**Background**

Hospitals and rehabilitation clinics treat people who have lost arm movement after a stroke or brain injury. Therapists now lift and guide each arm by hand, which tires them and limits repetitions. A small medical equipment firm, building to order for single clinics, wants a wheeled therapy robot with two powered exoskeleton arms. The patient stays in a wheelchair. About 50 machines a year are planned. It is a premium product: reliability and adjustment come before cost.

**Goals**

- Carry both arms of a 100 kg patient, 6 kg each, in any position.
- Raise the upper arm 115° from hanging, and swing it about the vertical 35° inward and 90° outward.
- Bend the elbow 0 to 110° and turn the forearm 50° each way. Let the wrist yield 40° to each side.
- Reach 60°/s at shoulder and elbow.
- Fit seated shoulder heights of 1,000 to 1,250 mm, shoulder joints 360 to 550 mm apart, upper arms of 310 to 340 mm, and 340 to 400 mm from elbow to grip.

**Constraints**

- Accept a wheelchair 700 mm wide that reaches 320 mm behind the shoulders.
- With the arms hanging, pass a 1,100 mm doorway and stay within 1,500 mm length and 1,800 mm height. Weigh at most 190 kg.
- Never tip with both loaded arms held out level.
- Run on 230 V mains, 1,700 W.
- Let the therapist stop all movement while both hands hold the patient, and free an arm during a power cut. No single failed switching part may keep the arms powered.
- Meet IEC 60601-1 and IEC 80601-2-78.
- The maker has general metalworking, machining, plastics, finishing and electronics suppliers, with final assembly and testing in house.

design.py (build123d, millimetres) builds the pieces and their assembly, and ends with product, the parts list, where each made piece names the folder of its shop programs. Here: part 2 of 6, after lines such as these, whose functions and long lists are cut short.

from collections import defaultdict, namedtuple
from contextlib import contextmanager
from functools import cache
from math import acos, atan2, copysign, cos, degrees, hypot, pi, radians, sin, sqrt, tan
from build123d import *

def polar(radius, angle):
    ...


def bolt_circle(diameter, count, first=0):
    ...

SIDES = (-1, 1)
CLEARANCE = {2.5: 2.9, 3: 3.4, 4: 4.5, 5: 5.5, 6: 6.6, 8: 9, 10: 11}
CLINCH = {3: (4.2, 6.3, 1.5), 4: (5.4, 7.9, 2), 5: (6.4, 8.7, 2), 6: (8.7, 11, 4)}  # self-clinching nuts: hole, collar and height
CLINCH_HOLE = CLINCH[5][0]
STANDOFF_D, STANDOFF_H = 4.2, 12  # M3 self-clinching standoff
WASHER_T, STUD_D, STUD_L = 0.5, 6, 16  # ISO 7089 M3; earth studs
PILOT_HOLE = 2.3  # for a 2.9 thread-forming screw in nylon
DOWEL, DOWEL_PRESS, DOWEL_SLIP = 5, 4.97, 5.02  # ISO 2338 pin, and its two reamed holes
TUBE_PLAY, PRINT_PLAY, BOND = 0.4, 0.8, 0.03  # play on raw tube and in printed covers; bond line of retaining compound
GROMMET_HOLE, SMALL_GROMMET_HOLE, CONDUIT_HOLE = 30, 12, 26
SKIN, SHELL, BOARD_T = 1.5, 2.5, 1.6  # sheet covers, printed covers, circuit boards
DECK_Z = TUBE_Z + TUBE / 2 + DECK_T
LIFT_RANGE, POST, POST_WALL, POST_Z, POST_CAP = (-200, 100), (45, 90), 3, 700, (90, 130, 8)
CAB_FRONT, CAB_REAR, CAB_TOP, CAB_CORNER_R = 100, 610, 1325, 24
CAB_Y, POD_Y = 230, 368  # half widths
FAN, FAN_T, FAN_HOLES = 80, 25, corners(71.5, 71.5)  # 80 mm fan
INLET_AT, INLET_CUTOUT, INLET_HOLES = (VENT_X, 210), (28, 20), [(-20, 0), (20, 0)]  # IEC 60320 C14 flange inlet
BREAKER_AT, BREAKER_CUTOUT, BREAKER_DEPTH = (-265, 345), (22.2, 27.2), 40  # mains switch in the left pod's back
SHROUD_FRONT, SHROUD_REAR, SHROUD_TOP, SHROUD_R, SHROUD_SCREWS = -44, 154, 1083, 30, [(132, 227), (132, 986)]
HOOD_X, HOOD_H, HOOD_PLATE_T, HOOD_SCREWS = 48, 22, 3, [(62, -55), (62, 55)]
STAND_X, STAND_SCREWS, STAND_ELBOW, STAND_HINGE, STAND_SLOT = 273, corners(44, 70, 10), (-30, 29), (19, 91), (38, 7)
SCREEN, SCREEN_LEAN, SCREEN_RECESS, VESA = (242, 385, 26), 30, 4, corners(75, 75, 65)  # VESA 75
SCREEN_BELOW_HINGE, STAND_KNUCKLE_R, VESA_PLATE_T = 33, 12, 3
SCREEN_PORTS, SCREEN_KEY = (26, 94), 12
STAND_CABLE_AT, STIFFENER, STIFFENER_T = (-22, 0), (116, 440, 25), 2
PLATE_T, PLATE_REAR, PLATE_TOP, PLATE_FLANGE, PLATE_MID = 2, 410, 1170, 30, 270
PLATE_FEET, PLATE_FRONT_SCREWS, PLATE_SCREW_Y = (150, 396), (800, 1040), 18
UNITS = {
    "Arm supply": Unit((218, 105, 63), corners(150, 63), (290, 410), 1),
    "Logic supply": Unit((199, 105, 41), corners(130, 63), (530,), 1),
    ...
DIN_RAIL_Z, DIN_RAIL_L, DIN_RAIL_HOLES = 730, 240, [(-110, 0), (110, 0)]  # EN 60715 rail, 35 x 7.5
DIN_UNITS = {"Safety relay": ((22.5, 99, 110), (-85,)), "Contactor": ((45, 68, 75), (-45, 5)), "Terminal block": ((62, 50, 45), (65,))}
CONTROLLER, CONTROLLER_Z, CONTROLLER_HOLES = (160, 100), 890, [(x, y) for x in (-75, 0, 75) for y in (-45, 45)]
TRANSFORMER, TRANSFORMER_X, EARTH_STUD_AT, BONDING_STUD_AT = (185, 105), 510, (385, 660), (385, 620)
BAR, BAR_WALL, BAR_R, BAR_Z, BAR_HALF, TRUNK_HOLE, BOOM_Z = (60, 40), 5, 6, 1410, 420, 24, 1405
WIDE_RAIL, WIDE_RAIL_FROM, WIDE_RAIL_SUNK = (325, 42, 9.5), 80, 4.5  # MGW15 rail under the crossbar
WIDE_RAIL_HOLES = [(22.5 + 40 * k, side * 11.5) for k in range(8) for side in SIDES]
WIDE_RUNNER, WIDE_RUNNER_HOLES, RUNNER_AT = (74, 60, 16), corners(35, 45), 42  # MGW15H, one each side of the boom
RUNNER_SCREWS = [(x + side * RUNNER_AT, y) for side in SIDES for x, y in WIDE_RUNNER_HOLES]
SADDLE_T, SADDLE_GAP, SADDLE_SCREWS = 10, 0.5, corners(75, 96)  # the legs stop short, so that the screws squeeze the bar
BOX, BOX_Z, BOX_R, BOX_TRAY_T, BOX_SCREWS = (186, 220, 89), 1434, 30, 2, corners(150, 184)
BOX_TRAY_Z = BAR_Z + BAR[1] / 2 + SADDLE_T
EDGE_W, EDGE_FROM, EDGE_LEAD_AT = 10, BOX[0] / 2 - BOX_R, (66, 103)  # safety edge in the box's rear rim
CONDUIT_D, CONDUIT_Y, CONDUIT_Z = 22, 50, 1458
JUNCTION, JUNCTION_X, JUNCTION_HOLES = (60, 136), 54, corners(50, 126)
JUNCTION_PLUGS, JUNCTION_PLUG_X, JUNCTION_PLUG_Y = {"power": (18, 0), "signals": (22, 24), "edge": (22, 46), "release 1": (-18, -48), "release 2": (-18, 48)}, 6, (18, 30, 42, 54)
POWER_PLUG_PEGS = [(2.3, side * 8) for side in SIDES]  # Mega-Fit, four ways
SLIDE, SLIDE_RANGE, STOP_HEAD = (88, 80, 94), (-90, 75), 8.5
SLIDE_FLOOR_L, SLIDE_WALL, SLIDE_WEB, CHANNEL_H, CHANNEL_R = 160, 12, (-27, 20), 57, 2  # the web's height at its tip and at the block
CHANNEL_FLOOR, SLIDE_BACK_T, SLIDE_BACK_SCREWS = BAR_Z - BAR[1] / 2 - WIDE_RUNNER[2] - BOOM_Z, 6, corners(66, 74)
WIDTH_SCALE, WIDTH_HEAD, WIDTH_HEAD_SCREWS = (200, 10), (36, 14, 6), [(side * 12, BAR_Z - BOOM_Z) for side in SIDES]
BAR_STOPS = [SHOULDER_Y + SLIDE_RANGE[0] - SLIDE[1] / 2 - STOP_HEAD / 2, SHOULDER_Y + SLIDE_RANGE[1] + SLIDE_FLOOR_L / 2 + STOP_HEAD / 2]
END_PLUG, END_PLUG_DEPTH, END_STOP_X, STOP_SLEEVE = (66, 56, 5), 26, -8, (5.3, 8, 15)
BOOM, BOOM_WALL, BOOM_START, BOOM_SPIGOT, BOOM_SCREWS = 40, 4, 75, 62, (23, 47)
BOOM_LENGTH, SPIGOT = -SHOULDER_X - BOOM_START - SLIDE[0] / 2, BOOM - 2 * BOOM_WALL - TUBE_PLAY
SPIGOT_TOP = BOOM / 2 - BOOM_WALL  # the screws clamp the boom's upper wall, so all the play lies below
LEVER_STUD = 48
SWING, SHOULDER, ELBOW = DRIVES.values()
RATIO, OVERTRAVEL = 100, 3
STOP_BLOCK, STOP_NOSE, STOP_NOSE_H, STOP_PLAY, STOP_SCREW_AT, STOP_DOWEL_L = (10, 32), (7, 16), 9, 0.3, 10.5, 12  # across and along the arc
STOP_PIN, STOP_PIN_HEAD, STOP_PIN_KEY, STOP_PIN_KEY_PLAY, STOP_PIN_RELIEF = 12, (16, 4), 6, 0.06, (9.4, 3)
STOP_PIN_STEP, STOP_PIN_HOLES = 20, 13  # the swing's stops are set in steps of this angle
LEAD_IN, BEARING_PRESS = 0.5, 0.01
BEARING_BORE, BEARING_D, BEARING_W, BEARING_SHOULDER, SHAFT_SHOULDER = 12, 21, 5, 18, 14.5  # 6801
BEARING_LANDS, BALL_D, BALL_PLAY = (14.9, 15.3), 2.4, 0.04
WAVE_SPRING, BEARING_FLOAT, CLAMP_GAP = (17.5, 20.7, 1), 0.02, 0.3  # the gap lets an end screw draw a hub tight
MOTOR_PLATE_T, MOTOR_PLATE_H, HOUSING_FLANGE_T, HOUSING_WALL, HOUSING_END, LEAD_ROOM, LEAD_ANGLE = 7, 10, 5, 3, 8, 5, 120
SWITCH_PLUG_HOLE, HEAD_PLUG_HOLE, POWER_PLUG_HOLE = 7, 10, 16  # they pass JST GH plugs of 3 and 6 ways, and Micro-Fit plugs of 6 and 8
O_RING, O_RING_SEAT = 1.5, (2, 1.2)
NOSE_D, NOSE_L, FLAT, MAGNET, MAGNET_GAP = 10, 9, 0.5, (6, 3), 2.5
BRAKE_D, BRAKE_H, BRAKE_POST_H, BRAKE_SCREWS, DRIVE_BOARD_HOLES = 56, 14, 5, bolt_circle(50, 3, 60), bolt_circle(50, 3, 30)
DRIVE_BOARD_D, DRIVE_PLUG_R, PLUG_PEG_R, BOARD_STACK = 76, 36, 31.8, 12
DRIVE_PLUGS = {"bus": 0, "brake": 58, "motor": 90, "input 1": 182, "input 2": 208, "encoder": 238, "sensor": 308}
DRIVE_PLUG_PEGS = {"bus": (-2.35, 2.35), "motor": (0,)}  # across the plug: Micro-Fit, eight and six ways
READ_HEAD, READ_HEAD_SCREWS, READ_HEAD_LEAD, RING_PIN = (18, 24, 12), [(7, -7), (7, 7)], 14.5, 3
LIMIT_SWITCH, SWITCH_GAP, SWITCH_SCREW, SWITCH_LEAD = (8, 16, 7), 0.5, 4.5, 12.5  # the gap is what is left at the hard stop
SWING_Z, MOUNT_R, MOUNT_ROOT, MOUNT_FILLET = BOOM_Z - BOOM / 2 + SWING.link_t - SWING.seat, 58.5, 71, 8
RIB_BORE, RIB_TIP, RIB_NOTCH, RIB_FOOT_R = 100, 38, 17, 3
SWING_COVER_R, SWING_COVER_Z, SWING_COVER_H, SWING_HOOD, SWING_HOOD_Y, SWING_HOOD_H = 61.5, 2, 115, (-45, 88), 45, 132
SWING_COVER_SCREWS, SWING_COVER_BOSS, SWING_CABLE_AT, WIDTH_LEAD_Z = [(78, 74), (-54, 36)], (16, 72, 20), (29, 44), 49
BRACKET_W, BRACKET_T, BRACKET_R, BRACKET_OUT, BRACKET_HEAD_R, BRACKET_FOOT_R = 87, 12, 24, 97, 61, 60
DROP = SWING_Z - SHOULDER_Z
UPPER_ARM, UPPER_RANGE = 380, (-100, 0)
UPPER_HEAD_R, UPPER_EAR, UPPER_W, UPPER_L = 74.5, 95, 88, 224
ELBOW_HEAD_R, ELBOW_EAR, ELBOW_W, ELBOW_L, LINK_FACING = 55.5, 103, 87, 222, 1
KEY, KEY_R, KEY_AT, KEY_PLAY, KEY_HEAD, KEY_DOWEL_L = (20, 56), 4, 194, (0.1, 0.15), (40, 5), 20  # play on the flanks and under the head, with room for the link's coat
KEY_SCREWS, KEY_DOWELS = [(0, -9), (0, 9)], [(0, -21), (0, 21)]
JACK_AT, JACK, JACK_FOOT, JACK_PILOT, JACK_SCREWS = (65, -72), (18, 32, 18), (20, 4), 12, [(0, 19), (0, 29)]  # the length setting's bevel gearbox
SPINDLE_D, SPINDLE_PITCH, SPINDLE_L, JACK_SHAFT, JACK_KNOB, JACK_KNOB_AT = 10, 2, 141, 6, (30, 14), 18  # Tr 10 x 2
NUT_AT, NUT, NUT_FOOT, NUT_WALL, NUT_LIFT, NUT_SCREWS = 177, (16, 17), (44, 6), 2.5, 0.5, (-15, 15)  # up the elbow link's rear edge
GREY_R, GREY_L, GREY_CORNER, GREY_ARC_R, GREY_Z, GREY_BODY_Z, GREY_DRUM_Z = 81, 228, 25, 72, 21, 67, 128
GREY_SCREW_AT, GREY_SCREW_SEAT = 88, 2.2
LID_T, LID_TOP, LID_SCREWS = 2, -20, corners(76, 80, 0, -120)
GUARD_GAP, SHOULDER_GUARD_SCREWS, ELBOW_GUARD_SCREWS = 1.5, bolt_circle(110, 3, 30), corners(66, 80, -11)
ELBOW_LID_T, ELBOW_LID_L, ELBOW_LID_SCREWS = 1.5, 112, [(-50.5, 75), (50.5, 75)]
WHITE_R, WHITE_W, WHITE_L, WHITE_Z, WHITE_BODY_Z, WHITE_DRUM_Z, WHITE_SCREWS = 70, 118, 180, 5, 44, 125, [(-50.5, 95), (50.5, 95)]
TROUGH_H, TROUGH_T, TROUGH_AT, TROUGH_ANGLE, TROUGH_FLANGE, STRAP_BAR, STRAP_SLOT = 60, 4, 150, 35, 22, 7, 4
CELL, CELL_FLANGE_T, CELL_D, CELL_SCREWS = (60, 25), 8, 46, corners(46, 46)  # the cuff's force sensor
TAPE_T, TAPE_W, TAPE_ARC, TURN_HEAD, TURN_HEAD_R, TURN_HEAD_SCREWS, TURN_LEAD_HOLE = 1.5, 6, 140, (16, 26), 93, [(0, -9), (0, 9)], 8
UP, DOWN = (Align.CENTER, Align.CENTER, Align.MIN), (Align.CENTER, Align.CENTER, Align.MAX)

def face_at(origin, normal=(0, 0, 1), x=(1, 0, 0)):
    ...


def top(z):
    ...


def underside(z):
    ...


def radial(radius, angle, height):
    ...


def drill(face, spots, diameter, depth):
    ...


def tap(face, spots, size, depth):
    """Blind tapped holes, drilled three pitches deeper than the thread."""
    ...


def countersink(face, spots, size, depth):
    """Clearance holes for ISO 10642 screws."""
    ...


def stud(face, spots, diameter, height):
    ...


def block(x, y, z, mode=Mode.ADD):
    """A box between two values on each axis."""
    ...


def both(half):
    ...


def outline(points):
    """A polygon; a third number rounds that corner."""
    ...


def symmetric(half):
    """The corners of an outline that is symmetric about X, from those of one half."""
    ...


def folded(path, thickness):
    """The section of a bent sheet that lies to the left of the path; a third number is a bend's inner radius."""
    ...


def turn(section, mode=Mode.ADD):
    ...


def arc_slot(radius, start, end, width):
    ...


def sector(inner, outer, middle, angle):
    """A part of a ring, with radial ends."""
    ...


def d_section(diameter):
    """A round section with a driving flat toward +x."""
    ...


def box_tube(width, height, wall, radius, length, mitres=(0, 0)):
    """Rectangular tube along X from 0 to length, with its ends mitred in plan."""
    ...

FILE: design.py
def make_shroud_lid():
    slot = POST[1] / 2 + 2
    with BuildPart() as lid:
        half = [(SHROUD_FRONT + SKIN, -CAB_Y, SHROUD_R - SKIN), (CAB_FRONT + 12, -CAB_Y), (CAB_FRONT + 12, 2 - CAB_Y), (CAB_FRONT - 0.5, 14 - CAB_Y), (CAB_FRONT - 0.5, -slot), (-POST[0] / 2 - 2, -slot, 8)]
        extrude(outline(symmetric(half)), SKIN)
        drill(top(SKIN), HOOD_SCREWS, CLINCH[3][0], SKIN)
    return lid.part


def make_cable_hood():
    with BuildPart() as hood:
        extrude(outline(symmetric([(POST[0] / 2 + 2, -64, 5), (CAB_FRONT - 0.5, -64, 2)])), HOOD_PLATE_T)
        extrude(outline(symmetric([(HOOD_X, -47, 8), (CAB_FRONT - 0.5, -47)])), HOOD_H)
        fillet(hood.faces().sort_by(Axis.Z)[-1].edges().filter_by(lambda e: e.center().X < CAB_FRONT - 1), 3)
        block((HOOD_X + 5, CAB_FRONT), both(44), (0, HOOD_H - SHELL), Mode.SUBTRACT)
        drill(top(HOOD_PLATE_T), HOOD_SCREWS, CLEARANCE[3], HOOD_PLATE_T)
    return hood.part


def make_stop_button():
    with BuildPart() as button:
        turn([(0, -42), (10, -42), (10, -14), (11, -14), (11, 0), (15, 0), (15, 4), (13, 6), (16, 15), (20, 17), (20, 22, 2), (0, 23)])
    return button.part


def make_push_button(depth):
    with BuildPart() as button:
        turn([(0, -depth), (7, -depth), (7, -12), (8, -12), (8, 0), (10, 0), (10, 2, 1), (6, 2), (6, 3), (0, 3)])
    return button.part


def make_panel_nut(thread):
    with BuildPart() as nut:
        with BuildSketch():
            RegularPolygon(thread / 2 + 3, 6, major_radius=False)
            Circle(thread / 2, mode=Mode.SUBTRACT)
        extrude(amount=4)
    return nut.part


def make_mains_inlet():
    with BuildPart() as inlet:
        extrude(outline([(-27, -3, 3), (-13, -12, 3), (13, -12, 3), (27, -3, 3), (27, 3, 3), (13, 12, 3), (-13, 12, 3), (-27, 3, 3)]), 3)
        with BuildSketch():
            RectangleRounded(INLET_CUTOUT[0] - 0.6, INLET_CUTOUT[1] - 0.6, 2)
        extrude(amount=-55)
        extrude(top(3) * outline([(-12, -8), (12, -8), (12, 3), (7, 8), (-7, 8), (-12, 3)]), -17, mode=Mode.SUBTRACT)
        for x, y in ((-7, -2), (0, 2), (7, -2)):
            block((x - 1, x + 1), (y - 2, y + 2), (-14, 0))
        drill(top(3), INLET_HOLES, CLEARANCE[3], 3)
    return inlet.part


def make_mains_breaker():
    """Its bezel lies on the panel at z = 0, and two barbs spring out behind it."""
    width, height = (size - 0.2 for size in BREAKER_CUTOUT)
    with BuildPart() as breaker:
        block(both(width / 2), both(height / 2), (-BREAKER_DEPTH, 0))
        with BuildSketch():
            RectangleRounded(width + 3, height + 4, 2)
        extrude(amount=2)
        extrude(Plane.YZ * outline([(-10, 2), (10, 2), (10, 4.5), (0, 2.5), (-10, 2.5)]), 8, both=True)
        extrude(Plane.YZ * outline(across([(height / 2 + 0.6, -SKIN), (height / 2 - 0.5, -SKIN - 8)])), 5, both=True)
    return breaker.part


def make_fan():
    with BuildPart() as fan:
        with BuildSketch():
            RectangleRounded(FAN, FAN, 4)
            Circle(FAN / 2 - 2, mode=Mode.SUBTRACT)
            Circle(16)
            with PolarLocations(27, 7):
                Rectangle(24, 3, rotation=15)
        extrude(amount=FAN_T)
        drill(top(FAN_T), FAN_HOLES, CLEARANCE[4], FAN_T)
    return fan.part


def make_grommet(hole, bore, panel):
    """The small, tapered lip is pushed through the panel."""
    radius = hole / 2
    with BuildPart() as grommet:
        turn([(bore / 2, -2), (radius - 0.5, -2), (radius + 0.8, -0.5), (radius + 0.8, 0), (radius, 0), (radius, panel), (radius + 3, panel), (radius + 3, panel + 2), (bore / 2, panel + 2)])
    return grommet.part


def make_trunk_bush():
    """Lines the trunk cable's way from the post to the junction box."""
    radius, length = TRUNK_HOLE / 2, BOX_TRAY_T + SADDLE_T + BAR[1] + POST_CAP[2]
    with BuildPart() as bush:
        turn([(radius - 2, -length), (radius - 0.2, -length, 0.8), (radius - 0.2, 0), (radius + 3, 0), (radius + 3, 2), (radius - 2, 2, 1)])
    return bush.part


def make_stand():
    (x0, z0), (x1, z1) = STAND_ELBOW, STAND_HINGE
    with BuildPart() as stand:
        with BuildSketch():
            RectangleRounded(80, 100, 8)
        extrude(amount=12)
        with BuildSketch(Plane.XZ):
            SlotCenterPoint(((x0 + x1) / 2, (z0 + z1) / 2), STAND_HINGE, 14)
            with Locations((x0, (z0 + 10) / 2)):
                Rectangle(20, z0 - 10)
            with Locations(STAND_ELBOW):
                Circle(10)
            with Locations(STAND_HINGE):
                Circle(STAND_KNUCKLE_R - 1)
            with Locations(((x0 + x1) / 2, (z0 + z1) / 2)):
                SlotOverall(*STAND_SLOT, rotation=degrees(atan2(z1 - z0, x1 - x0)), mode=Mode.SUBTRACT)
        extrude(amount=20, both=True)
        drill(Plane.XZ.offset(20), [STAND_HINGE], 8.05, 40)
        drill(underside(0), [STAND_CABLE_AT], GROMMET_HOLE + 3, 3)  # the screen's lead rises between the two cheeks
        block((x0 - 7, x0 + 10), both(5), (0, 12), Mode.SUBTRACT)
        block((x0 - 10, x1 + STAND_KNUCKLE_R), both(5), (12, z1 + STAND_KNUCKLE_R), Mode.SUBTRACT)
        drill(underside(0), STAND_SCREWS, 5, 10)
    return stand.part


def make_stand_head():
    """Its origin is on the tilt axis; X runs up the screen."""
    with BuildPart() as head:
        block((-8, 112), both(48), (STAND_KNUCKLE_R, STAND_KNUCKLE_R + VESA_PLATE_T))
        for y in (-28, 20.05):
            stud(face_at((0, y, 0), (0, 1, 0)), [(0, 0)], 2 * STAND_KNUCKLE_R, 7.95)
            block((-8, 12), (y, y + 7.95), (0, STAND_KNUCKLE_R))
        stud(face_at((0, -28, 0), (0, 1, 0)), [(0, 0)], 8, 56)
        drill(top(STAND_KNUCKLE_R + VESA_PLATE_T), VESA, CLEARANCE[4], VESA_PLATE_T)
    return head.part


def make_screen():
    """Its origin is on its mounting face, over the tilt axis."""
    height, width, depth = SCREEN
    with BuildPart() as screen:
        block((-SCREEN_BELOW_HINGE, height - SCREEN_BELOW_HINGE), both(width / 2), (-SCREEN_RECESS, depth - SCREEN_RECESS))
        chamfer(screen.edges().group_by(Axis.Z)[0].sort_by(Axis.X)[-1], 14, 5)
        fillet(screen.edges().filter_by(Axis.X), 3)
        block((-SCREEN_BELOW_HINGE, 125), both(65), (-SCREEN_RECESS, 0), Mode.SUBTRACT)
        block((26 - SCREEN_BELOW_HINGE, height - SCREEN_BELOW_HINGE - 20), both(width / 2 - 20), (depth - SCREEN_RECESS - 1, depth), Mode.SUBTRACT)
        for side in SIDES:
            block(SCREEN_PORTS, sorted((side * (width / 2 - 3), side * width / 2)), (2 - SCREEN_RECESS, 2), Mode.SUBTRACT)
        stud(face_at((-SCREEN_BELOW_HINGE, 0, depth / 2), (-1, 0, 0), (0, 1, 0)), [(0, 0)], SCREEN_KEY, 4)
        drill(underside(0), VESA, 4, 8)
    return screen.part


# ---------------------------------------------------------------- electrics


def make_electrical_plate():
    """The web lies at y = 0 to PLATE_T; a foot and a front flange fold toward +y."""
    front, reach = CAB_FRONT + SKIN, 8
    with BuildPart() as plate:
        block((front + reach, PLATE_REAR), (0, PLATE_T), (DECK_Z + reach, PLATE_TOP))
        foot = folded([(0, DECK_Z + reach), (0, DECK_Z, PLATE_T), (PLATE_FLANGE, DECK_Z)], PLATE_T)
        extrude(Plane.YZ.offset(front + reach) * foot, PLATE_REAR - front - reach)
        flange = folded([(front, PLATE_FLANGE), (front, 0, PLATE_T), (front + reach, 0)], PLATE_T)
        extrude(top(DECK_Z + reach) * flange, PLATE_TOP - DECK_Z - reach)
        drill(top(DECK_Z + PLATE_T), [(x, PLATE_SCREW_Y) for x in PLATE_FEET], CLEARANCE[6], PLATE_T)
        drill(Plane.YZ.offset(front + PLATE_T), [(PLATE_SCREW_Y, z) for z in PLATE_FRONT_SCREWS], CLEARANCE[5], PLATE_T)
        drill(Plane.XZ, [(PLATE_MID + x, z + y) for unit in UNITS.values() for z in unit.z for x, y in unit.holes], CLEARANCE[4], PLATE_T)
        drill(Plane.XZ, [(PLATE_MID + x, DIN_RAIL_Z) for x, _ in DIN_RAIL_HOLES], CLINCH_HOLE, PLATE_T)
        drill(Plane.XZ, [(PLATE_MID + x, CONTROLLER_Z + y) for x, y in CONTROLLER_HOLES], STANDOFF_D, PLATE_T)
        drill(Plane.XZ, [EARTH_STUD_AT, BONDING_STUD_AT], STUD_D, PLATE_T)
    return plate.part


def make_unit(name):
    """A cased unit on z = 0, with cooling ribs and a terminal ledge at its +x end."""
    (length, width, height), holes = UNITS[name][:2]
    with BuildPart() as unit:
        Box(length, width, height, align=UP)
        with Locations((0, 0, height)), GridLocations(0, width / 6, 1, 5):
            Box(length - 50, width / 12, 4, align=DOWN, mode=Mode.SUBTRACT)
        block((length / 2 - 14, length / 2), both(width / 2), (height / 2, height), Mode.SUBTRACT)
        drill(underside(0), holes, 4, 6)
    return unit.part


def make_din_rail():
    with BuildPart() as rail:
        section = outline([(-17.5, 7.5), (-17.5, 6.5), (-13.5, 6.5), (-13.5, 0), (13.5, 0), (13.5, 6.5), (17.5, 6.5), (17.5, 7.5), (12.5, 7.5), (12.5, 1), (-12.5, 1), (-12.5, 7.5)])
        extrude(Plane.YZ * section, DIN_RAIL_L / 2, both=True)
        drill(top(1), DIN_RAIL_HOLES, CLEARANCE[5], 1)
    return rail.part


def make_din_unit(name):
    width, height, depth = DIN_UNITS[name][0]
    with BuildPart() as unit:
        block(both(width / 2), both(height / 2), (3, depth * 0.7))
        block(both(width / 2), both(height / 4), (3, depth))
        block(both(width), both(17), (0, 7.5), Mode.SUBTRACT)
        block(both(width), both(17.5), (6.5, 7.5), Mode.SUBTRACT)
    return unit.part


def make_transformer():
    diameter, height = TRANSFORMER
    with BuildPart() as transformer:
        Cylinder(diameter / 2, height, align=UP)
        fillet(transformer.edges().filter_by(GeomType.CIRCLE), 20)
        drill(top(height), [(0, 0)], CLEARANCE[8], height)
    return transformer.part


def rectangular_board(size, holes):
    with BuildPart() as board:
        with BuildSketch():
            Rectangle(*size)
        extrude(amount=BOARD_T)
        drill(top(BOARD_T), holes, 3.2, BOARD_T)
    return board.part


def make_controller_board():
    return rectangular_board(CONTROLLER, CONTROLLER_HOLES)


def make_junction_board():
    with BuildPart() as board:
        add(rectangular_board(JUNCTION, JUNCTION_HOLES))
        drill(face_at((*JUNCTION_PLUGS["power"], BOARD_T)), POWER_PLUG_PEGS, 3, BOARD_T)
    return board.part


def make_drive_board():
    with BuildPart() as board:
        Cylinder(DRIVE_BOARD_D / 2, BOARD_T, align=UP)
        drill(top(BOARD_T), DRIVE_BOARD_HOLES, 3.2, BOARD_T)
        for name, pegs in DRIVE_PLUG_PEGS.items():
            drill(top(BOARD_T).rotated((0, 0, DRIVE_PLUGS[name])), [(PLUG_PEG_R, across) for across in pegs], 3, BOARD_T)
    return board.part


# ---------------------------------------------------------------- head


def make_crossbar():
    """Lies along X from one end."""
    with BuildPart() as bar:
        add(box_tube(*BAR, BAR_WALL, BAR_R, 2 * BAR_HALF))
        drill(top(BAR[1] / 2), [(BAR_HALF, 0)], TRUNK_HOLE, BAR[1])
        drill(top(BAR[1] / 2), [(BAR_HALF + side * BAR_STOPS[0], 0) for side in SIDES], 5, BAR_WALL)
        drill(underside(-BAR[1] / 2), [(BAR_HALF + side * BAR_STOPS[1], END_STOP_X) for side in SIDES], CLEARANCE[5], BAR_WALL)
        drill(underside(-BAR[1] / 2), [(BAR_HALF + side * (WIDE_RAIL_FROM + x), y) for side in SIDES for x, y in WIDE_RAIL_HOLES], 4, BAR_WALL)
    return bar.part


def make_wide_rail():
    length, width, height = WIDE_RAIL
    with BuildPart() as rail:
        block((0, length), both(width / 2), (0, height))
        for side in SIDES:
            block((0, length), sorted((side * (width / 2 - 1), side * width)), (5.5, 7.5), Mode.SUBTRACT)
        drill(top(height), WIDE_RAIL_HOLES, CLEARANCE[4], height)
        drill(top(height), WIDE_RAIL_HOLES, 8, WIDE_RAIL_SUNK)
    return rail.part


def make_wide_runner():
    (length, width, height), (_, rail, rail_h) = WIDE_RUNNER, WIDE_RAIL
    with BuildPart() as runner:
        block(both(length / 2), both(width / 2), (3.4, height))
        block(both(length), both(rail / 2 - 0.95), (0, rail_h), Mode.SUBTRACT)
        for low, high in ((0, 5.55), (7.45, rail_h + 0.05)):
            block(both(length), both(rail / 2 + 0.05), (low, high), Mode.SUBTRACT)
        drill(top(height), WIDE_RUNNER_HOLES, 4, 5)
    return runner.part


def make_end_plug():
    """Its flange covers the ends of bar and rail. Two holes for the stop screw let it serve either end."""
    with BuildPart() as plug:
        with BuildSketch():
            with Locations((0, BOOM_Z - BAR_Z)):
                RectangleRounded(*END_PLUG[:2], BAR_R + 2)
        extrude(amount=END_PLUG[2])
        with BuildSketch():
            with Locations((0, -TUBE_PLAY / 2)):  # it lies on the wall that its screw passes
                RectangleRounded(BAR[0] - 2 * BAR_WALL - TUBE_PLAY, BAR[1] - 2 * BAR_WALL - TUBE_PLAY, BAR_R - BAR_WALL + 2)
        extrude(amount=-END_PLUG_DEPTH)
        chamfer(plug.edges().group_by(Axis.Z)[0] + plug.edges().group_by(Axis.Z)[-1], 1)
        tap(face_at((0, BAR_WALL - BAR[1] / 2, BAR_STOPS[1] - BAR_HALF), (0, -1, 0)), [(side * END_STOP_X, 0) for side in SIDES], 5, 13)
    return plug.part


def make_head_block():
    """A saddle whose roof lies on the crossbar at z = 0."""
    with BuildPart() as saddle:
        with BuildSketch(top(SADDLE_GAP - BAR[1])):
            RectangleRounded(*POST_CAP[:2], 5)
        extrude(amount=BAR[1] - SADDLE_GAP + SADDLE_T)
        block(both((BAR[0] + TUBE_PLAY) / 2), both(POST_CAP[1]), (-BAR[1], 0), Mode.SUBTRACT)
        drill(top(SADDLE_T), SADDLE_SCREWS, CLEARANCE[8], BAR[1] + SADDLE_T)
        drill(top(SADDLE_T), [(0, 0)], TRUNK_HOLE, SADDLE_T)
    return saddle.part

def make_box_tray():
    with BuildPart() as tray:
        with BuildSketch():
            RectangleRounded(BOX[0] - 2 * SHELL - 1, BOX[1] - 2 * SHELL - 1, BOX_R - SHELL)
            Circle(TRUNK_HOLE / 2, mode=Mode.SUBTRACT)
            with Locations((EDGE_LEAD_AT[0], BOX[1] / 2)):
                SlotOverall(2 * EDGE_W + 2, 7, rotation=90, mode=Mode.SUBTRACT)
        extrude(amount=BOX_TRAY_T)
        drill(top(BOX_TRAY_T), SADDLE_SCREWS, CLEARANCE[8], BOX_TRAY_T)
        drill(top(BOX_TRAY_T), BOX_SCREWS, CLEARANCE[3], BOX_TRAY_T)
        drill(top(BOX_TRAY_T), [(JUNCTION_X + x, y) for x, y in JUNCTION_HOLES], STANDOFF_D, BOX_TRAY_T)
    return tray.part


def junction_box_body(inset):
    with BuildPart() as body:
        with BuildSketch():
            RectangleRounded(BOX[0] - 2 * inset, BOX[1] - 2 * inset, BOX_R - inset)
        extrude(amount=BOX[2] - inset)
        fillet(body.edges().group_by(Axis.Z)[-1], 10 - inset)
    return body.part


def make_junction_box():
    seat = BOX_TRAY_Z + BOX_TRAY_T - BOX_Z
    with BuildPart() as box:
        add(junction_box_body(0))
        add(junction_box_body(SHELL), mode=Mode.SUBTRACT)
        stud(top(seat), BOX_SCREWS, 9, BOX[2] - seat - 1)
        drill(underside(seat), BOX_SCREWS, PILOT_HOLE, 12)
        drill(Plane.YZ.offset(10 - BOX[0] / 2), [(side * CONDUIT_Y, CONDUIT_Z - BOX_Z) for side in SIDES], CONDUIT_HOLE, 10)
        block((EDGE_FROM, BOX[0]), both(BOX[1]), (0, BOX_TRAY_Z - BOX_Z), Mode.SUBTRACT)
    return box.part


def make_safety_edge():
    """Takes the place of the box's rim where that comes down past the cabinet's top."""
    with BuildPart() as edge:
        with BuildSketch():
            RectangleRounded(*BOX[:2], BOX_R)
            offset(amount=-EDGE_W, mode=Mode.SUBTRACT)
            split(bisect_by=Plane.YZ.offset(EDGE_FROM))
        extrude(amount=BOX_TRAY_Z - BOX_Z)
    return edge.part


SLIDE_REAR = SLIDE[0] / 2 - SLIDE_BACK_T


def make_slide_block():
    """A channel that hangs on two runners, which are screwed to its long floor; only the lever's tip touches the bar.

    At the swing's peak torque, with payload and the lever tight, neither runner bears half of its static rating."""
    (length, width, height), (tip, root) = SLIDE, SLIDE_WEB
    with BuildPart() as slide:
        half = [(SLIDE_FLOOR_L / 2, -height / 2), (SLIDE_FLOOR_L / 2, tip), (width / 2, root, 12), (width / 2, height / 2)]
        extrude(Plane.YZ.offset(-length / 2) * outline(across(half)), length - SLIDE_BACK_T)
        with BuildSketch(Plane.XZ):
            with Locations((SLIDE_WALL - length / 2, CHANNEL_FLOOR)):
                RectangleRounded(length, CHANNEL_H, CHANNEL_R, align=Align.MIN)
        extrude(amount=SLIDE_FLOOR_L, both=True, mode=Mode.SUBTRACT)
        with BuildSketch(Plane.XZ):  # the boom's spigot
            with Locations((-length / 2, SPIGOT_TOP - SPIGOT / 2)):
                Rectangle(BOOM_SPIGOT, SPIGOT, align=(Align.MAX, Align.CENTER))
        extrude(amount=SPIGOT / 2, both=True)
        chamfer(slide.edges().group_by(Axis.X)[0], 1)
        drill(top(height / 2), [(0, 0)], 8, height / 2)
        tap(top(SPIGOT_TOP), [(-length / 2 - x, 0) for x in BOOM_SCREWS], 8, 16)
        tap(Plane.YZ.offset(SLIDE_REAR), SLIDE_BACK_SCREWS, 5, 12)
        countersink(face_at((0, 0, -height / 2), (0, 0, -1), (0, 1, 0)), RUNNER_SCREWS, 4, height / 2 + CHANNEL_FLOOR)
    return slide.part


def make_slide_back():
    """Closes the slide block's channel behind the bar, and carries the read head of the width."""
    with BuildPart() as back:
        with BuildSketch():
            Rectangle(*SLIDE[1:])
        extrude(amount=SLIDE_BACK_T)
        drill(top(SLIDE_BACK_T), SLIDE_BACK_SCREWS, CLEARANCE[5], SLIDE_BACK_T)
        countersink(top(SLIDE_BACK_T), WIDTH_HEAD_SCREWS, 3, SLIDE_BACK_T)
    return back.part


def make_width_scale():
    """An absolute magnetic tape on the crossbar's rear face."""
    with BuildPart() as tape:
        Box(*WIDTH_SCALE, TAPE_T, align=UP)
    return tape.part


def make_width_read_head():
    """Lies in front of the slide block's back, whose origin it shares."""
    with BuildPart() as head:
        with Locations((0, BAR_Z - BOOM_Z)):
            Box(*WIDTH_HEAD, align=DOWN)
        drill(top(0), WIDTH_HEAD_SCREWS, 3, WIDTH_HEAD[2])
    return head.part


def make_clamp_lever():
    with BuildPart() as lever:
        turn([(0, 0), (4, 0, 0.6), (4, LEVER_STUD), (7, LEVER_STUD), (6.5, LEVER_STUD + 20, 1.5), (0, LEVER_STUD + 20)])
        extrude(Plane.XZ * outline([(0, LEVER_STUD + 9), (47, LEVER_STUD + 25, 2), (46, LEVER_STUD + 31, 2), (0, LEVER_STUD + 19)]), 4.5, both=True)
    return lever.part


def make_boom():
    with BuildPart() as boom:
        add(box_tube(BOOM, BOOM, BOOM_WALL, BOOM_WALL, BOOM_LENGTH))
        drill(top(BOOM / 2), [(at, 0) for x in BOOM_SCREWS for at in (x, BOOM_LENGTH - x)], CLEARANCE[8], BOOM_WALL)
    return boom.part


# ---------------------------------------------------------------- joint drives; z = 0 is the output face and the motor lies toward +z


def levels(drive):
    """Heights of the reducer's back, the stator's foot, the housing's end and the drive board."""
    back = drive.seat + drive.flange_t
    stator = back + MOTOR_PLATE_H + 1
    end = stator + drive.stator_l + LEAD_ROOM + HOUSING_END
    return back, stator, end, end + BRAKE_H + BRAKE_POST_H


def arc_angle(drive, length):
    return degrees(length / drive.stop_r)


def stop_spread(drive):
    """Half the angle between the middles of a stop's two round ends: the swing has two pins, the other joints one block."""
    return STOP_PIN_STEP / 2 if drive is SWING else arc_angle(drive, (STOP_NOSE[1] - STOP_NOSE[0]) / 2)


def switch_places(drive, side=-1):
    """The limit switches, which run along +y from their faces. Each face is parallel to the stop's end.

    At the end of the range the gap is 3 or more; a switch opens by 1.6 at the latest, a degree before the hard stop."""
    target = stop_spread(drive) + arc_angle(drive, STOP_BLOCK[0] / 2) if drive is SWING else arc_angle(drive, STOP_BLOCK[1] / 2)
    past, radius = OVERTRAVEL + target, drive.stop_r - (STOP_BLOCK[0] - LIMIT_SWITCH[0]) / 2
    return [Rot(0, 0, -side * (end + way * past)) * Pos(radius, -side * way * SWITCH_GAP) * Rot(0, 0, 90 + 90 * side * way) for way, end in zip(SIDES, drive.sweep)]


def switch_spots(drive, along, side=-1):
    return [tuple((place * Pos(0, along)).position)[:2] for place in switch_places(drive, side)]


def lead_holes(drive):
    """Where the leads of the two limit switches and the read head pass through the link."""
    return switch_spots(drive, SWITCH_LEAD) + [(drive.body / 2 + 1 + READ_HEAD_LEAD, 0)]


def drive_seat(drive, thickness):
    """Cuts what a link needs to carry a drive: pilot bore, bolt circle, stop slot, sensor screws and cable holes."""
    bore, past = (drive.body + BOND) / 2, OVERTRAVEL + stop_spread(drive) - arc_angle(drive, STOP_PLAY)
    turn([(0, 0), (bore + LEAD_IN, 0), (bore, LEAD_IN), (bore, thickness - LEAD_IN), (bore + LEAD_IN, thickness), (0, thickness)], Mode.SUBTRACT)
    drill(top(thickness), drive.bolts, drive.bolt_m, thickness)
    extrude(arc_slot(drive.stop_r, drive.sweep[0] - past, drive.sweep[1] + past, STOP_NOSE[0] + 2 * STOP_PLAY), thickness, mode=Mode.SUBTRACT)
    drill(top(thickness), switch_spots(drive, SWITCH_SCREW) + [(drive.body / 2 + 1 + x, y) for x, y in READ_HEAD_SCREWS], 3, thickness)
    drill(top(thickness), lead_holes(drive)[:2], SWITCH_PLUG_HOLE, thickness)
    drill(top(thickness), lead_holes(drive)[2:], HEAD_PLUG_HOLE, thickness)


def stop_screws(drive, angle=0):
    return [polar(drive.stop_r, angle + way * arc_angle(drive, STOP_SCREW_AT)) for way in SIDES]


def ring_pins(drive):
    return bolt_circle(drive.body + 7, 2)


def output_seat(face, drive, angles, thickness):
    """Cuts the reamed holes that centre a drive's output and its encoder ring, and that take a stop block's dowel."""
    drill(face, [(0, 0)], drive.spigot, thickness)
    drill(face, ring_pins(drive), RING_PIN + BOND, thickness)
    for angle in angles:
        drill(face, [polar(drive.stop_r, angle)], DOWEL_SLIP, thickness)


def stop_block_height(drive):
    return drive.seat - drive.link_t - 1


def make_stop_block(drive):
    """Stands on what the drive turns, on +x of its axis; the nose runs in the link's stop slot."""
    height, (width, length), nose = stop_block_height(drive), STOP_BLOCK, stop_spread(drive)
    with BuildPart() as stop:
        with BuildSketch() as plan:
            add(sector(drive.stop_r - width / 2, drive.stop_r + width / 2, 0, 2 * arc_angle(drive, length / 2)))
            fillet(plan.vertices(), 1)
        extrude(amount=height)
        extrude(top(height) * arc_slot(drive.stop_r, -nose, nose, STOP_NOSE[0]), STOP_NOSE_H)
        chamfer(stop.edges().group_by(Axis.Z)[-1], LEAD_IN)
        tap(underside(0), stop_screws(drive), 5, 11)
        drill(underside(0), [(drive.stop_r, 0)], DOWEL_PRESS, STOP_DOWEL_L / 2 + 1)
        drill(underside(0), [(drive.stop_r, 0)], round(DOWEL_PRESS - 0.2, 1), STOP_DOWEL_L / 2 + 3)
    return stop.part


STOP_PIN_BODY = BRACKET_T + stop_block_height(SWING)
STOP_PIN_SECTION = [(0, -STOP_PIN_HEAD[1]), (STOP_PIN_HEAD[0] / 2, -STOP_PIN_HEAD[1], 0.8), (STOP_PIN_HEAD[0] / 2, 0), (STOP_PIN / 2, 0), (STOP_PIN / 2, BRACKET_T - 1), (STOP_BLOCK[0] / 2, BRACKET_T),
                    (STOP_BLOCK[0] / 2, STOP_PIN_BODY - LEAD_IN), (STOP_BLOCK[0] / 2 - LEAD_IN, STOP_PIN_BODY), (STOP_NOSE[0] / 2, STOP_PIN_BODY), (STOP_NOSE[0] / 2, STOP_PIN_BODY + STOP_NOSE_H, LEAD_IN),
                    (0, STOP_PIN_BODY + STOP_NOSE_H)]


def make_stop_pin():
    """Screwed from below into the drop bracket, whose underside is z = 0. Each of the two ends the swing one way, and is moved to suit the patient and the width."""
    (neck, relief), head = STOP_PIN_RELIEF, STOP_PIN_HEAD[1]
    with BuildPart() as pin:
        turn(STOP_PIN_SECTION)
        turn([(neck / 2, 0), (STOP_PIN, 0), (STOP_PIN, relief), (neck / 2, relief)], Mode.SUBTRACT)
        drill(underside(-head), [(0, 0)], STOP_PIN_KEY, head + 1)
        with BuildSketch(top(-head)):
            RegularPolygon((STOP_PIN_KEY + STOP_PIN_KEY_PLAY) / 2, 6, major_radius=False)
        extrude(amount=head, mode=Mode.SUBTRACT)
    return pin.part


def make_reducer_case(drive):
    back, out, cup = levels(drive)[0], drive.out_d / 2 + 0.05, drive.pilot / 2 - 4
    with BuildPart() as case:
        turn([(out, 1), (drive.body / 2, 1, 0.5), (drive.body / 2, drive.seat), (drive.flange / 2, drive.seat), (drive.flange / 2, back), (drive.pilot / 2, back),
              (drive.pilot / 2, back + 3, 0.3), (cup, back + 3), (cup, 14.05), (out + 4, 14.05), (out + 4, 5.95), (out, 5.95)])
        drill(top(back), drive.bolts, CLEARANCE[drive.bolt_m], drive.flange_t)
    return case.part


def make_reducer_output(drive):
    """The crossed-roller bearing's inner ring with the flexspline."""
    back, out, cup = levels(drive)[0], drive.out_d / 2, drive.pilot / 2 - 4.05
    with BuildPart() as output:
        turn([(0, -4), (drive.spigot / 2 - BOND / 2, -4, 0.5), (drive.spigot / 2 - BOND / 2, 0), (out, 0), (out, 6), (out + 4, 6), (out + 4, 14), (cup, 14), (cup, back), (cup - 1, back), (cup - 1, 16), (0, 16)])
        drill(underside(0), drive.out_bolts, drive.out_m, 12)
    return output.part


def make_wave_generator(drive):
    """Its hub is made to order, with a flat, and bears on the front bearing's inner ring; the Oldham coupling and the cam's bearing are left inside it"""
    back, cup, hub = levels(drive)[0], drive.pilot / 2 - 5.1, SHAFT_SHOULDER / 2
    bearing = back + MOTOR_PLATE_H - BEARING_W
    with BuildPart() as generator:
        turn([(0, back - NOSE_L), (cup, back - NOSE_L), (cup, back), (hub, back), (hub, bearing), (0, bearing)])
        extrude(d_section(NOSE_D), bearing, mode=Mode.SUBTRACT)
    return generator.part


def motor_plate_section(drive):
    (groove, depth), pilot, bore = O_RING_SEAT, (drive.pilot + BOND) / 2, (BEARING_D + BOND) / 2
    seat, spigot = MOTOR_PLATE_H - BEARING_W, (drive.stator - BOND) / 2
    return [(pilot + groove, 0), (drive.flange / 2, 0, 0.5), (drive.flange / 2, MOTOR_PLATE_T, 0.5), (spigot, MOTOR_PLATE_T), (spigot, MOTOR_PLATE_H, 0.5), (bore, MOTOR_PLATE_H, 0.4),
            (bore, seat), (BEARING_SHOULDER / 2, seat), (BEARING_SHOULDER / 2, 3.5), (pilot, 3.5), (pilot, depth), (pilot + groove, depth)]


def make_motor_plate(drive):
    with BuildPart() as plate:
        turn(motor_plate_section(drive))
        drill(top(MOTOR_PLATE_T), drive.bolts, CLEARANCE[drive.bolt_m], MOTOR_PLATE_T)
    return plate.part


def motor_housing_section(drive):
    """Its origin is on its flange, which lies on the motor plate. The rear bearing slides in its seat, against a wave spring."""
    back, _, end, _ = levels(drive)
    height, bore, outer = end - back - MOTOR_PLATE_T, drive.stator / 2, drive.stator / 2 + HOUSING_WALL
    roof, seat, depth = height - HOUSING_END, (BEARING_D + BEARING_FLOAT) / 2, BEARING_W + WAVE_SPRING[2]
    return [(bore, 0, 0.5), (drive.flange / 2, 0, 0.5), (drive.flange / 2, HOUSING_FLANGE_T, 0.5), (outer, HOUSING_FLANGE_T), (outer, height, 0.5), (BEARING_SHOULDER / 2, height),
            (BEARING_SHOULDER / 2, roof + depth), (seat, roof + depth), (seat, roof, 0.4), (bore - 3, roof), (bore - 3, roof - LEAD_ROOM), (bore, roof - LEAD_ROOM)]


def make_motor_housing(drive):
    section = motor_housing_section(drive)
    height, outer = max(p[1] for p in section), drive.stator / 2 + HOUSING_WALL
    with BuildPart() as housing:
        turn(section)
        drill(top(HOUSING_FLANGE_T), drive.bolts, CLEARANCE[drive.bolt_m], HOUSING_FLANGE_T)
        tap(top(height), BRAKE_SCREWS, 3, HOUSING_END)
        drill(radial(outer, LEAD_ANGLE, height - HOUSING_END - POWER_PLUG_HOLE / 2 - 0.5), [(0, 0)], POWER_PLUG_HOLE, 10)
    return housing.part


def nose_span(drive):
    """Both ends stand back, so that the end screw draws the wave generator and the front bearing against the shaft's shoulder."""
    back = levels(drive)[0]
    return back - NOSE_L + CLAMP_GAP, back + MOTOR_PLATE_H - BEARING_W + CLAMP_GAP


def rotor_shaft_section(drive):
    back, stator, end, board = levels(drive)
    nose, seat, shoulder, hub = (NOSE_D - BOND) / 2, (BEARING_BORE + BEARING_PRESS) / 2, SHAFT_SHOULDER / 2, (drive.rotor_bore - BOND) / 2
    front, rear, collar, tip = back + MOTOR_PLATE_H, end - HOUSING_END, stator + drive.stator_l - 3, board - MAGNET_GAP - MAGNET[1] / 2
    start, step = nose_span(drive)
    return [(0, start), (nose, start, 0.5), (nose, step), (seat, step, 0.4), (seat, front), (shoulder, front), (shoulder, stator + 3), (hub, stator + 3, 0.5),
            (hub, collar), (hub + 2, collar), (hub + 2, collar + 2), (shoulder, collar + 2), (shoulder, rear), (seat, rear), (seat, rear + BEARING_W + 1, 0.4), (nose, rear + BEARING_W + 1), (nose, tip, 0.4), (0, tip)]


def make_rotor_shaft(drive):
    (_, _, end, board), nose = levels(drive), nose_span(drive)
    with BuildPart() as shaft:
        turn(rotor_shaft_section(drive))
        for span in (nose, (end, board)):  # flats for the wave generator and the brake disc
            block((NOSE_D / 2 - FLAT - BOND / 2, NOSE_D), both(NOSE_D), span, Mode.SUBTRACT)
        drill(top(board), [(0, 0)], MAGNET[0] + 0.1, MAGNET_GAP + MAGNET[1])
        tap(underside(nose[0]), [(0, 0)], 5, 12)
    return shaft.part


def ball_row(diameter, mode):
    with Locations((0, 0, BEARING_W / 2)):
        add(Solid.make_torus((BEARING_BORE + BEARING_D) / 4, diameter / 2), mode=mode)


def make_bearing_inner_ring():
    with BuildPart() as ring:
        add(make_ring(BEARING_BORE, BEARING_LANDS[0], BEARING_W))
        ball_row(BALL_D + 2 * BALL_PLAY, Mode.SUBTRACT)
    return ring.part


def make_bearing_outer_ring():
    with BuildPart() as ring:
        add(make_ring(BEARING_LANDS[1], BEARING_D, BEARING_W))
        ball_row(BALL_D, Mode.ADD)
    return ring.part


def make_ring(bore, outside, height):
    with BuildPart() as ring:
        with BuildSketch():
            Circle(outside / 2)
            Circle(bore / 2, mode=Mode.SUBTRACT)
        extrude(amount=height)
    return ring.part


def make_stator(drive):
    return make_ring(drive.rotor + 1, drive.stator - BOND, drive.stator_l)


def make_rotor(drive):
    return make_ring(drive.rotor_bore, drive.rotor, drive.stator_l - 6)


def make_encoder_ring(drive):
    """Two pins on its hub centre and clock it."""
    with BuildPart() as ring:
        add(make_ring(drive.body + 2, drive.body + 12, drive.seat - drive.link_t - READ_HEAD[2] - 1))
        stud(underside(0), ring_pins(drive), RING_PIN, 4)
    return ring.part


def make_o_ring(drive):
    with BuildPart() as ring:
        Torus((drive.pilot + O_RING) / 2, O_RING / 2)
    return ring.part


def make_brake():
    with BuildPart() as brake:
        turn([(7, 0), (BRAKE_D / 2, 0), (BRAKE_D / 2, BRAKE_H), (7, BRAKE_H), (7, 4.1), (20, 4.1), (20, 1.9), (7, 1.9)])
        stud(top(BRAKE_H), DRIVE_BOARD_HOLES, 5.5, BRAKE_POST_H)
        drill(top(BRAKE_H), BRAKE_SCREWS, CLEARANCE[3], BRAKE_H)
        drill(top(BRAKE_H + BRAKE_POST_H), DRIVE_BOARD_HOLES, 3, 8)
    return brake.part


def make_brake_disc():
    with BuildPart() as disc:
        turn([(0, 0.5), (6.5, 0.5), (6.5, 2), (19.5, 2), (19.5, 4), (6.5, 4), (6.5, 8), (0, 8)])
        extrude(d_section(NOSE_D), BRAKE_H, mode=Mode.SUBTRACT)
    return disc.part


def make_read_head():
    """Hangs from the link at z = 0, with its sensing edge at x = 0."""
    depth, width, height = READ_HEAD
    with BuildPart() as head:
        block((0, depth), both(width / 2), (-height, 0))
        drill(top(0), READ_HEAD_SCREWS, CLEARANCE[3], height)
        drill(underside(-height), READ_HEAD_SCREWS, 6, 3.5)
    return head.part


def make_limit_switch():
    """Hangs from the link at z = 0, with its sensing face at y = 0."""
    width, length, height = LIMIT_SWITCH
    with BuildPart() as switch:
        block(both(width / 2), (0, length), (-height, 0))
        drill(top(0), [(0, SWITCH_SCREW)], CLEARANCE[3], height)
    return switch.part


# ---------------------------------------------------------------- shoulder and upper arm


def mount_plan():
    """A disc that runs out along its tangents to the spigot's width."""
    root = Vector(MOUNT_ROOT, SPIGOT / 2)
    x, y = polar(MOUNT_R, degrees(atan2(root.Y, root.X) + acos(MOUNT_R / root.length)))
    with BuildSketch() as plan:
        with BuildLine():
            ThreePointArc((x, y), (-MOUNT_R, 0), (x, -y))
            Polyline(*symmetric([(x, -y), (MOUNT_ROOT, -root.Y), (BOOM_START, -root.Y)]))
        make_face()
        fillet(plan.vertices().filter_by(lambda v: abs(v.X - MOUNT_ROOT) < 0.1), MOUNT_FILLET)
    return plan.sketch


def make_swing_mount():
    """Two ribs as high as the boom run from its shoulder round the reducer's flange, past the read head's holes."""
    reach = BOOM_START + 2 * RIB_FOOT_R
    with BuildPart() as mount:
        block(both(2 * reach), both(2 * reach), (0, SWING.link_t))
        with BuildSketch(top(SWING.link_t)) as ribs:
            with Locations((RIB_TIP, 0)):
                Rectangle(reach - RIB_TIP, 2 * reach, align=(Align.MIN, Align.CENTER))
            Circle(RIB_BORE / 2, mode=Mode.SUBTRACT)
            with Locations(lead_holes(SWING)[2]):
                Circle(RIB_NOTCH / 2, mode=Mode.SUBTRACT)
            fillet(ribs.vertices(), 2)
        extrude(amount=BOOM - SWING.link_t)
        fillet(mount.edges().group_by(Axis.Z)[2].filter_by(lambda e: e.center().length < 1.5 * reach), RIB_FOOT_R)
        extrude(mount_plan(), BOOM, mode=Mode.INTERSECT)
        block((BOOM_START, BOOM_START + BOOM_SPIGOT), both(SPIGOT / 2), (BOOM / 2 + SPIGOT_TOP - SPIGOT, BOOM / 2 + SPIGOT_TOP))
        chamfer(mount.edges().filter_by(Axis.Z).group_by(Axis.X)[-1], 1)
        drive_seat(SWING, SWING.link_t)
        tap(top(BOOM / 2 + SPIGOT_TOP), [(BOOM_START + x, 0) for x in BOOM_SCREWS], 8, 16)
    return mount.part


def swing_cover_body(inset):
    """The drum with its hood; the inner body runs out at the bottom."""
    (front, rear), low = SWING_HOOD, SWING_COVER_Z - inset
    with BuildPart() as hood:
        profile = outline([(front + inset, SWING_COVER_Z + inset), (rear - inset, SWING_COVER_Z + inset, 20 - inset), (rear - inset, SWING_HOOD_H - inset, 20 - inset), (front + inset, SWING_HOOD_H - inset, 12 - inset)])
        extrude(Plane.XZ * profile, SWING_HOOD_Y - inset, both=True)
        fillet(hood.edges().filter_by(lambda e: abs(e.center().Y) > 1), 5 - inset)
    with BuildPart() as body:
        with Locations((0, 0, low)):
            Cylinder(SWING_COVER_R - inset, SWING_COVER_H + 4 - inset - low, align=UP)
        fillet(body.edges().group_by(Axis.Z)[-1], 10 - inset)
        add(hood.part)
    return body.part


@cache
def swing_cover():
    """Both halves in one: a groove grips the rim of the mount."""
    plate, boom, opening = SWING.seat - SWING.link_t - PRINT_PLAY / 2, BOOM_Z - SWING_Z, (BOOM + PRINT_PLAY) / 2
    with BuildPart() as cover:
        add(swing_cover_body(0))
        with Locations((SWING_COVER_SCREWS[1][0], 0, SWING_COVER_SCREWS[1][1])):
            Box(*SWING_COVER_BOSS)
        add(swing_cover_body(SHELL), mode=Mode.SUBTRACT)
        with BuildPart(mode=Mode.PRIVATE) as ribs:
            rib, groove, wall = MOUNT_R - 1, MOUNT_R + PRINT_PLAY / 2, SWING_COVER_R - 1
            turn([(rib, plate - SHELL), (wall, plate - SHELL), (wall, SWING.seat + SHELL), (rib, SWING.seat + SHELL), (rib, SWING.seat), (groove, SWING.seat), (groove, plate), (rib, plate)])
            block((35, SWING_COVER_R), both(SWING_COVER_R), (0, SWING_HOOD_H), Mode.SUBTRACT)
            stud(Plane.XZ.offset(1 - SWING_HOOD_Y), SWING_COVER_SCREWS[:1], 10, 2 * SWING_HOOD_Y - 2)
            stud(Plane.XZ.offset(-20), SWING_COVER_SCREWS[1:], 8, 40)
        add(ribs.part)
        block((BOOM_START, SWING_HOOD[1] + 1), both(opening), (boom - opening, boom + opening), Mode.SUBTRACT)
        with BuildSketch(Plane.YZ.offset(SWING_HOOD[1])):  # the bus cable and the width's lead are laid into this notch as the halves close
            with Locations((0, (SWING_CABLE_AT[1] + WIDTH_LEAD_Z) / 2 - 0.5)):
                RectangleRounded(2 * SWING_CABLE_AT[0] + 8, 12, 4)
        extrude(amount=-4, mode=Mode.SUBTRACT)
    return cover.part


def make_swing_cover_near():
    with BuildPart() as half:
        add(swing_cover())
        split(bisect_by=Plane.XZ, keep=Keep.TOP)
        drill(Plane.XZ.offset(SWING_COVER_R), SWING_COVER_SCREWS, CLEARANCE[3], SWING_COVER_R)
        drill(Plane.XZ.offset(SWING_COVER_R), SWING_COVER_SCREWS, 6, SWING_COVER_R - 4)
    return half.part


def make_swing_cover_far():
    with BuildPart() as half:
        add(swing_cover())
        split(bisect_by=Plane.XZ, keep=Keep.BOTTOM)
        drill(Plane.XZ, SWING_COVER_SCREWS, PILOT_HOLE, 12)
    return half.part


BRACKET_FACE = face_at((0, BRACKET_OUT, -DROP), (0, 1, 0), (-1, 0, 0))


def make_drop_bracket():
    """Its top lies on the swing drive's output; +y is outward. The row of holes for the swing's stop pins, and two sets for the shoulder's block, serve either arm."""
    with BuildPart() as bracket:
        section = folded([(BRACKET_OUT, -DROP), (BRACKET_OUT, 0, BRACKET_R), (0, 0)], BRACKET_T)
        extrude(Plane.YZ * section, BRACKET_W / 2, both=True)
        with BuildSketch():
            Circle(BRACKET_HEAD_R)
            split(bisect_by=Plane.XZ.offset(BRACKET_R + BRACKET_T - BRACKET_OUT + 1), keep=Keep.TOP)
        extrude(amount=-BRACKET_T)
        stud(BRACKET_FACE.offset(-BRACKET_T), [(0, 0)], 2 * BRACKET_FOOT_R, BRACKET_T)
        block_at = SHOULDER.stop_at, 180 - SHOULDER.stop_at
        for face, drive, angles in ((top(0), SWING, ()), (BRACKET_FACE, SHOULDER, block_at)):
            drill(face, drive.out_bolts, CLEARANCE[drive.out_m], BRACKET_T)
            output_seat(face, drive, angles, BRACKET_T)
        drill(top(0), [polar(SWING.stop_r, STOP_PIN_STEP * (k - STOP_PIN_HOLES // 2) - 90) for k in range(STOP_PIN_HOLES)], STOP_PIN, BRACKET_T)
        drill(BRACKET_FACE, [spot for angle in block_at for spot in stop_screws(SHOULDER, angle)], CLEARANCE[5], BRACKET_T)
        drill(BRACKET_FACE, SHOULDER_GUARD_SCREWS, 3, BRACKET_T)
    return bracket.part


def guard(drive, shell_r, height, stop_middle, stops_apart, screws):
    """A cup on what a drive turns. Its rim runs inside the shell, and shuts in the stop, the switches and the encoder."""
    inner, outer = drive.body / 2 + 7, shell_r - SHELL - GUARD_GAP
    with BuildPart() as cup:
        turn([(inner, 0), (outer, 0, 1), (outer, height), (outer - SHELL, height), (outer - SHELL, SHELL), (inner, SHELL)])
        room = sector(inner - 1, drive.stop_r + STOP_BLOCK[0] / 2 + PRINT_PLAY / 2, stop_middle, stops_apart + arc_angle(drive, STOP_BLOCK[1] + PRINT_PLAY))
        extrude(room, SHELL, mode=Mode.SUBTRACT)
        drill(top(SHELL), screws, CLEARANCE[3], SHELL)
    return cup.part


def make_shoulder_guard():
    return guard(SHOULDER, GREY_R, SHOULDER.seat - SHOULDER.link_t - 1, 90, 180 - 2 * SHOULDER.stop_at, SHOULDER_GUARD_SCREWS)


def make_elbow_guard():
    return guard(ELBOW, WHITE_R, WHITE_Z + ELBOW_LID_T, ELBOW.stop_at, 0, ELBOW_GUARD_SCREWS)


def lowered(spots, by):
    return [(x, y - by) for x, y in spots]


def grey_screw_faces(z, side=-1):
    """Where the grey shell is screwed to the upper link's edge, from outside: on both ears and on the crown."""
    return [face_at((way * UPPER_HEAD_R, side * GREY_SCREW_AT, z), (way, 0, 0), (0, 0, 1)) for way in SIDES] + [radial(UPPER_HEAD_R, -side * 90, z)]


def make_upper_link():
    thickness = SHOULDER.link_t
    under_jack = face_at((*JACK_AT, thickness))
    with BuildPart() as link:
        with BuildSketch():
            Circle(UPPER_HEAD_R)
            add(outline(across([(UPPER_HEAD_R, 0), (UPPER_HEAD_R, -UPPER_EAR, 2), (UPPER_W / 2, -UPPER_EAR, 4), (UPPER_W / 2, -UPPER_L, 16)])))
            with Locations((-23, -95), (23, -95)):
                SlotOverall(44, 20, rotation=90, mode=Mode.SUBTRACT)
        extrude(amount=thickness)
        drive_seat(SHOULDER, thickness)
        drill(top(thickness), LID_SCREWS, 3, thickness)
        drill(top(thickness), lowered(CELL_SCREWS, TROUGH_AT), 5, thickness)
        drill(top(thickness), lowered(KEY_SCREWS, KEY_AT), 6, thickness)
        drill(top(thickness), lowered(KEY_DOWELS, KEY_AT), DOWEL_PRESS, thickness)
        drill(under_jack, [(0, 0)], JACK_PILOT, thickness)
        drill(under_jack, JACK_SCREWS, 4, thickness)
        for face in grey_screw_faces(thickness / 2):
            tap(face, [(0, 0)], 3, 7)
    return link.part


def make_elbow_link():
    """The long slot runs on the key, and its ends are the stops of the length setting; both faces are milled to size."""
    travel, thickness = UPPER_RANGE[1] - UPPER_RANGE[0], ELBOW.link_t
    with BuildPart() as link:
        with BuildSketch():
            Circle(ELBOW_HEAD_R)
            half = [(ELBOW_HEAD_R, 0), (ELBOW_HEAD_R, ELBOW_EAR, 4), (ELBOW_W / 2, ELBOW_EAR, 4), (ELBOW_W / 2, ELBOW_L, 3)]
            add(outline(across(half)))
            with Locations((0, UPPER_ARM - KEY_AT - travel / 2)):
                RectangleRounded(KEY[0], KEY[1] + travel, KEY_R - 0.5, mode=Mode.SUBTRACT)
            with Locations((-33, 80), (33, 80)):
                SlotOverall(40, 20, rotation=90, mode=Mode.SUBTRACT)
        extrude(amount=thickness)
        drive_seat(ELBOW, thickness)
        drill(top(thickness), WHITE_SCREWS, 4, thickness)
        drill(top(thickness), ELBOW_LID_SCREWS, CLEARANCE[3], thickness)
        tap(Plane.YZ.offset(ELBOW_W / 2), [(NUT_AT + y, thickness / 2) for y in NUT_SCREWS], 4, 12)
    return link.part


KEY_STEM = ELBOW.link_t + KEY_PLAY[1]

def make_link_key():
    """Stands on the upper link at z = 0; the elbow link slides on its flanks and under its head."""
    with BuildPart() as key:
        with BuildSketch():
            RectangleRounded(KEY[0] - KEY_PLAY[0], KEY[1] - KEY_PLAY[0], KEY_R)
        extrude(amount=KEY_STEM)
        chamfer(key.edges().group_by(Axis.Z)[0], LEAD_IN)
        with BuildSketch(top(KEY_STEM)):
            RectangleRounded(KEY_HEAD[0], KEY[1] - KEY_PLAY[0], KEY_R)
        extrude(amount=KEY_HEAD[1])
        drill(top(KEY_STEM + KEY_HEAD[1]), KEY_SCREWS, CLEARANCE[6], KEY_STEM + KEY_HEAD[1])
        drill(top(KEY_STEM + KEY_HEAD[1]), KEY_DOWELS, DOWEL_SLIP, KEY_STEM + KEY_HEAD[1])
    return key.part


# The screw jack's parts have their origin on the upper link's outer face, on the knob's axis; the spindle hangs toward -y.
SPINDLE_PLACE = face_at((0, 0, JACK[2] / 2), (0, -1, 0))
JACK_LOW, JACK_SHAFT_END = 18, JACK_KNOB_AT + 10


def make_jack_case():
    (width, length, height), (foot, foot_t), play = JACK, JACK_FOOT, 0.05
    with BuildPart() as case:
        block(both(width / 2), (-JACK_LOW, length - JACK_LOW), (0, height))
        block(both(width / 4), (0, length - JACK_LOW + foot), (0, foot_t))
        turn([(0, 0), (0, -6), ((JACK_PILOT - BOND) / 2, -6, LEAD_IN), ((JACK_PILOT - BOND) / 2, 0)])
        drill(top(foot_t), JACK_SCREWS, CLEARANCE[4], foot_t)
        drill(underside(-6), [(0, 0)], JACK_SHAFT + play, 18)
        drill(top(play), [(0, 0)], 9 + play, 3 + 2 * play)
        drill(SPINDLE_PLACE.offset(JACK_LOW), [(0, 0)], SPINDLE_D + play, JACK_LOW)
        drill(SPINDLE_PLACE.offset(14 + play), [(0, 0)], 14 + play, 4 + 2 * play)
    return case.part


def make_jack_spindle():
    """Lies along Z from the knob's axis."""
    radius, end = SPINDLE_D / 2, JACK_SHAFT / 2 + 0.1
    with BuildPart() as spindle:
        turn([(0, end), (radius, end), (radius, 10), (7, 10), (7, 14), (radius, 14), (radius, SPINDLE_L, 1), (0, SPINDLE_L)])
    return spindle.part


def make_jack_shaft():
    radius = JACK_SHAFT / 2
    with BuildPart() as shaft:
        turn([(0, -JACK_SHAFT_END), (radius, -JACK_SHAFT_END, 0.3), (radius, -3), (4.5, -3), (4.5, 0), (radius, 0), (radius, 11.5), (0, 11.5)])
        block((radius - FLAT, JACK_SHAFT), both(JACK_SHAFT), (-JACK_SHAFT_END, -JACK_KNOB_AT), Mode.SUBTRACT)
    return shaft.part


def make_length_knob():
    """Its hub is at z = 0, and its set screw on +x."""
    diameter, height = JACK_KNOB
    with BuildPart() as knob:
        turn([(0, 0), (7, 0), (7, 6), (diameter / 2, 6, 1), (diameter / 2, height, 1.5), (0, height)])
        drill(top(height), bolt_circle(diameter + 4, 8), 8, height)
        drill(underside(0), [(0, 0)], JACK_SHAFT + BOND, JACK_SHAFT_END - JACK_KNOB_AT + 1)
        drill(radial(7, 0, 3), [(0, 0)], 3, 7)
    return knob.part


NUT_REACH = JACK_AT[0] - ELBOW_W / 2
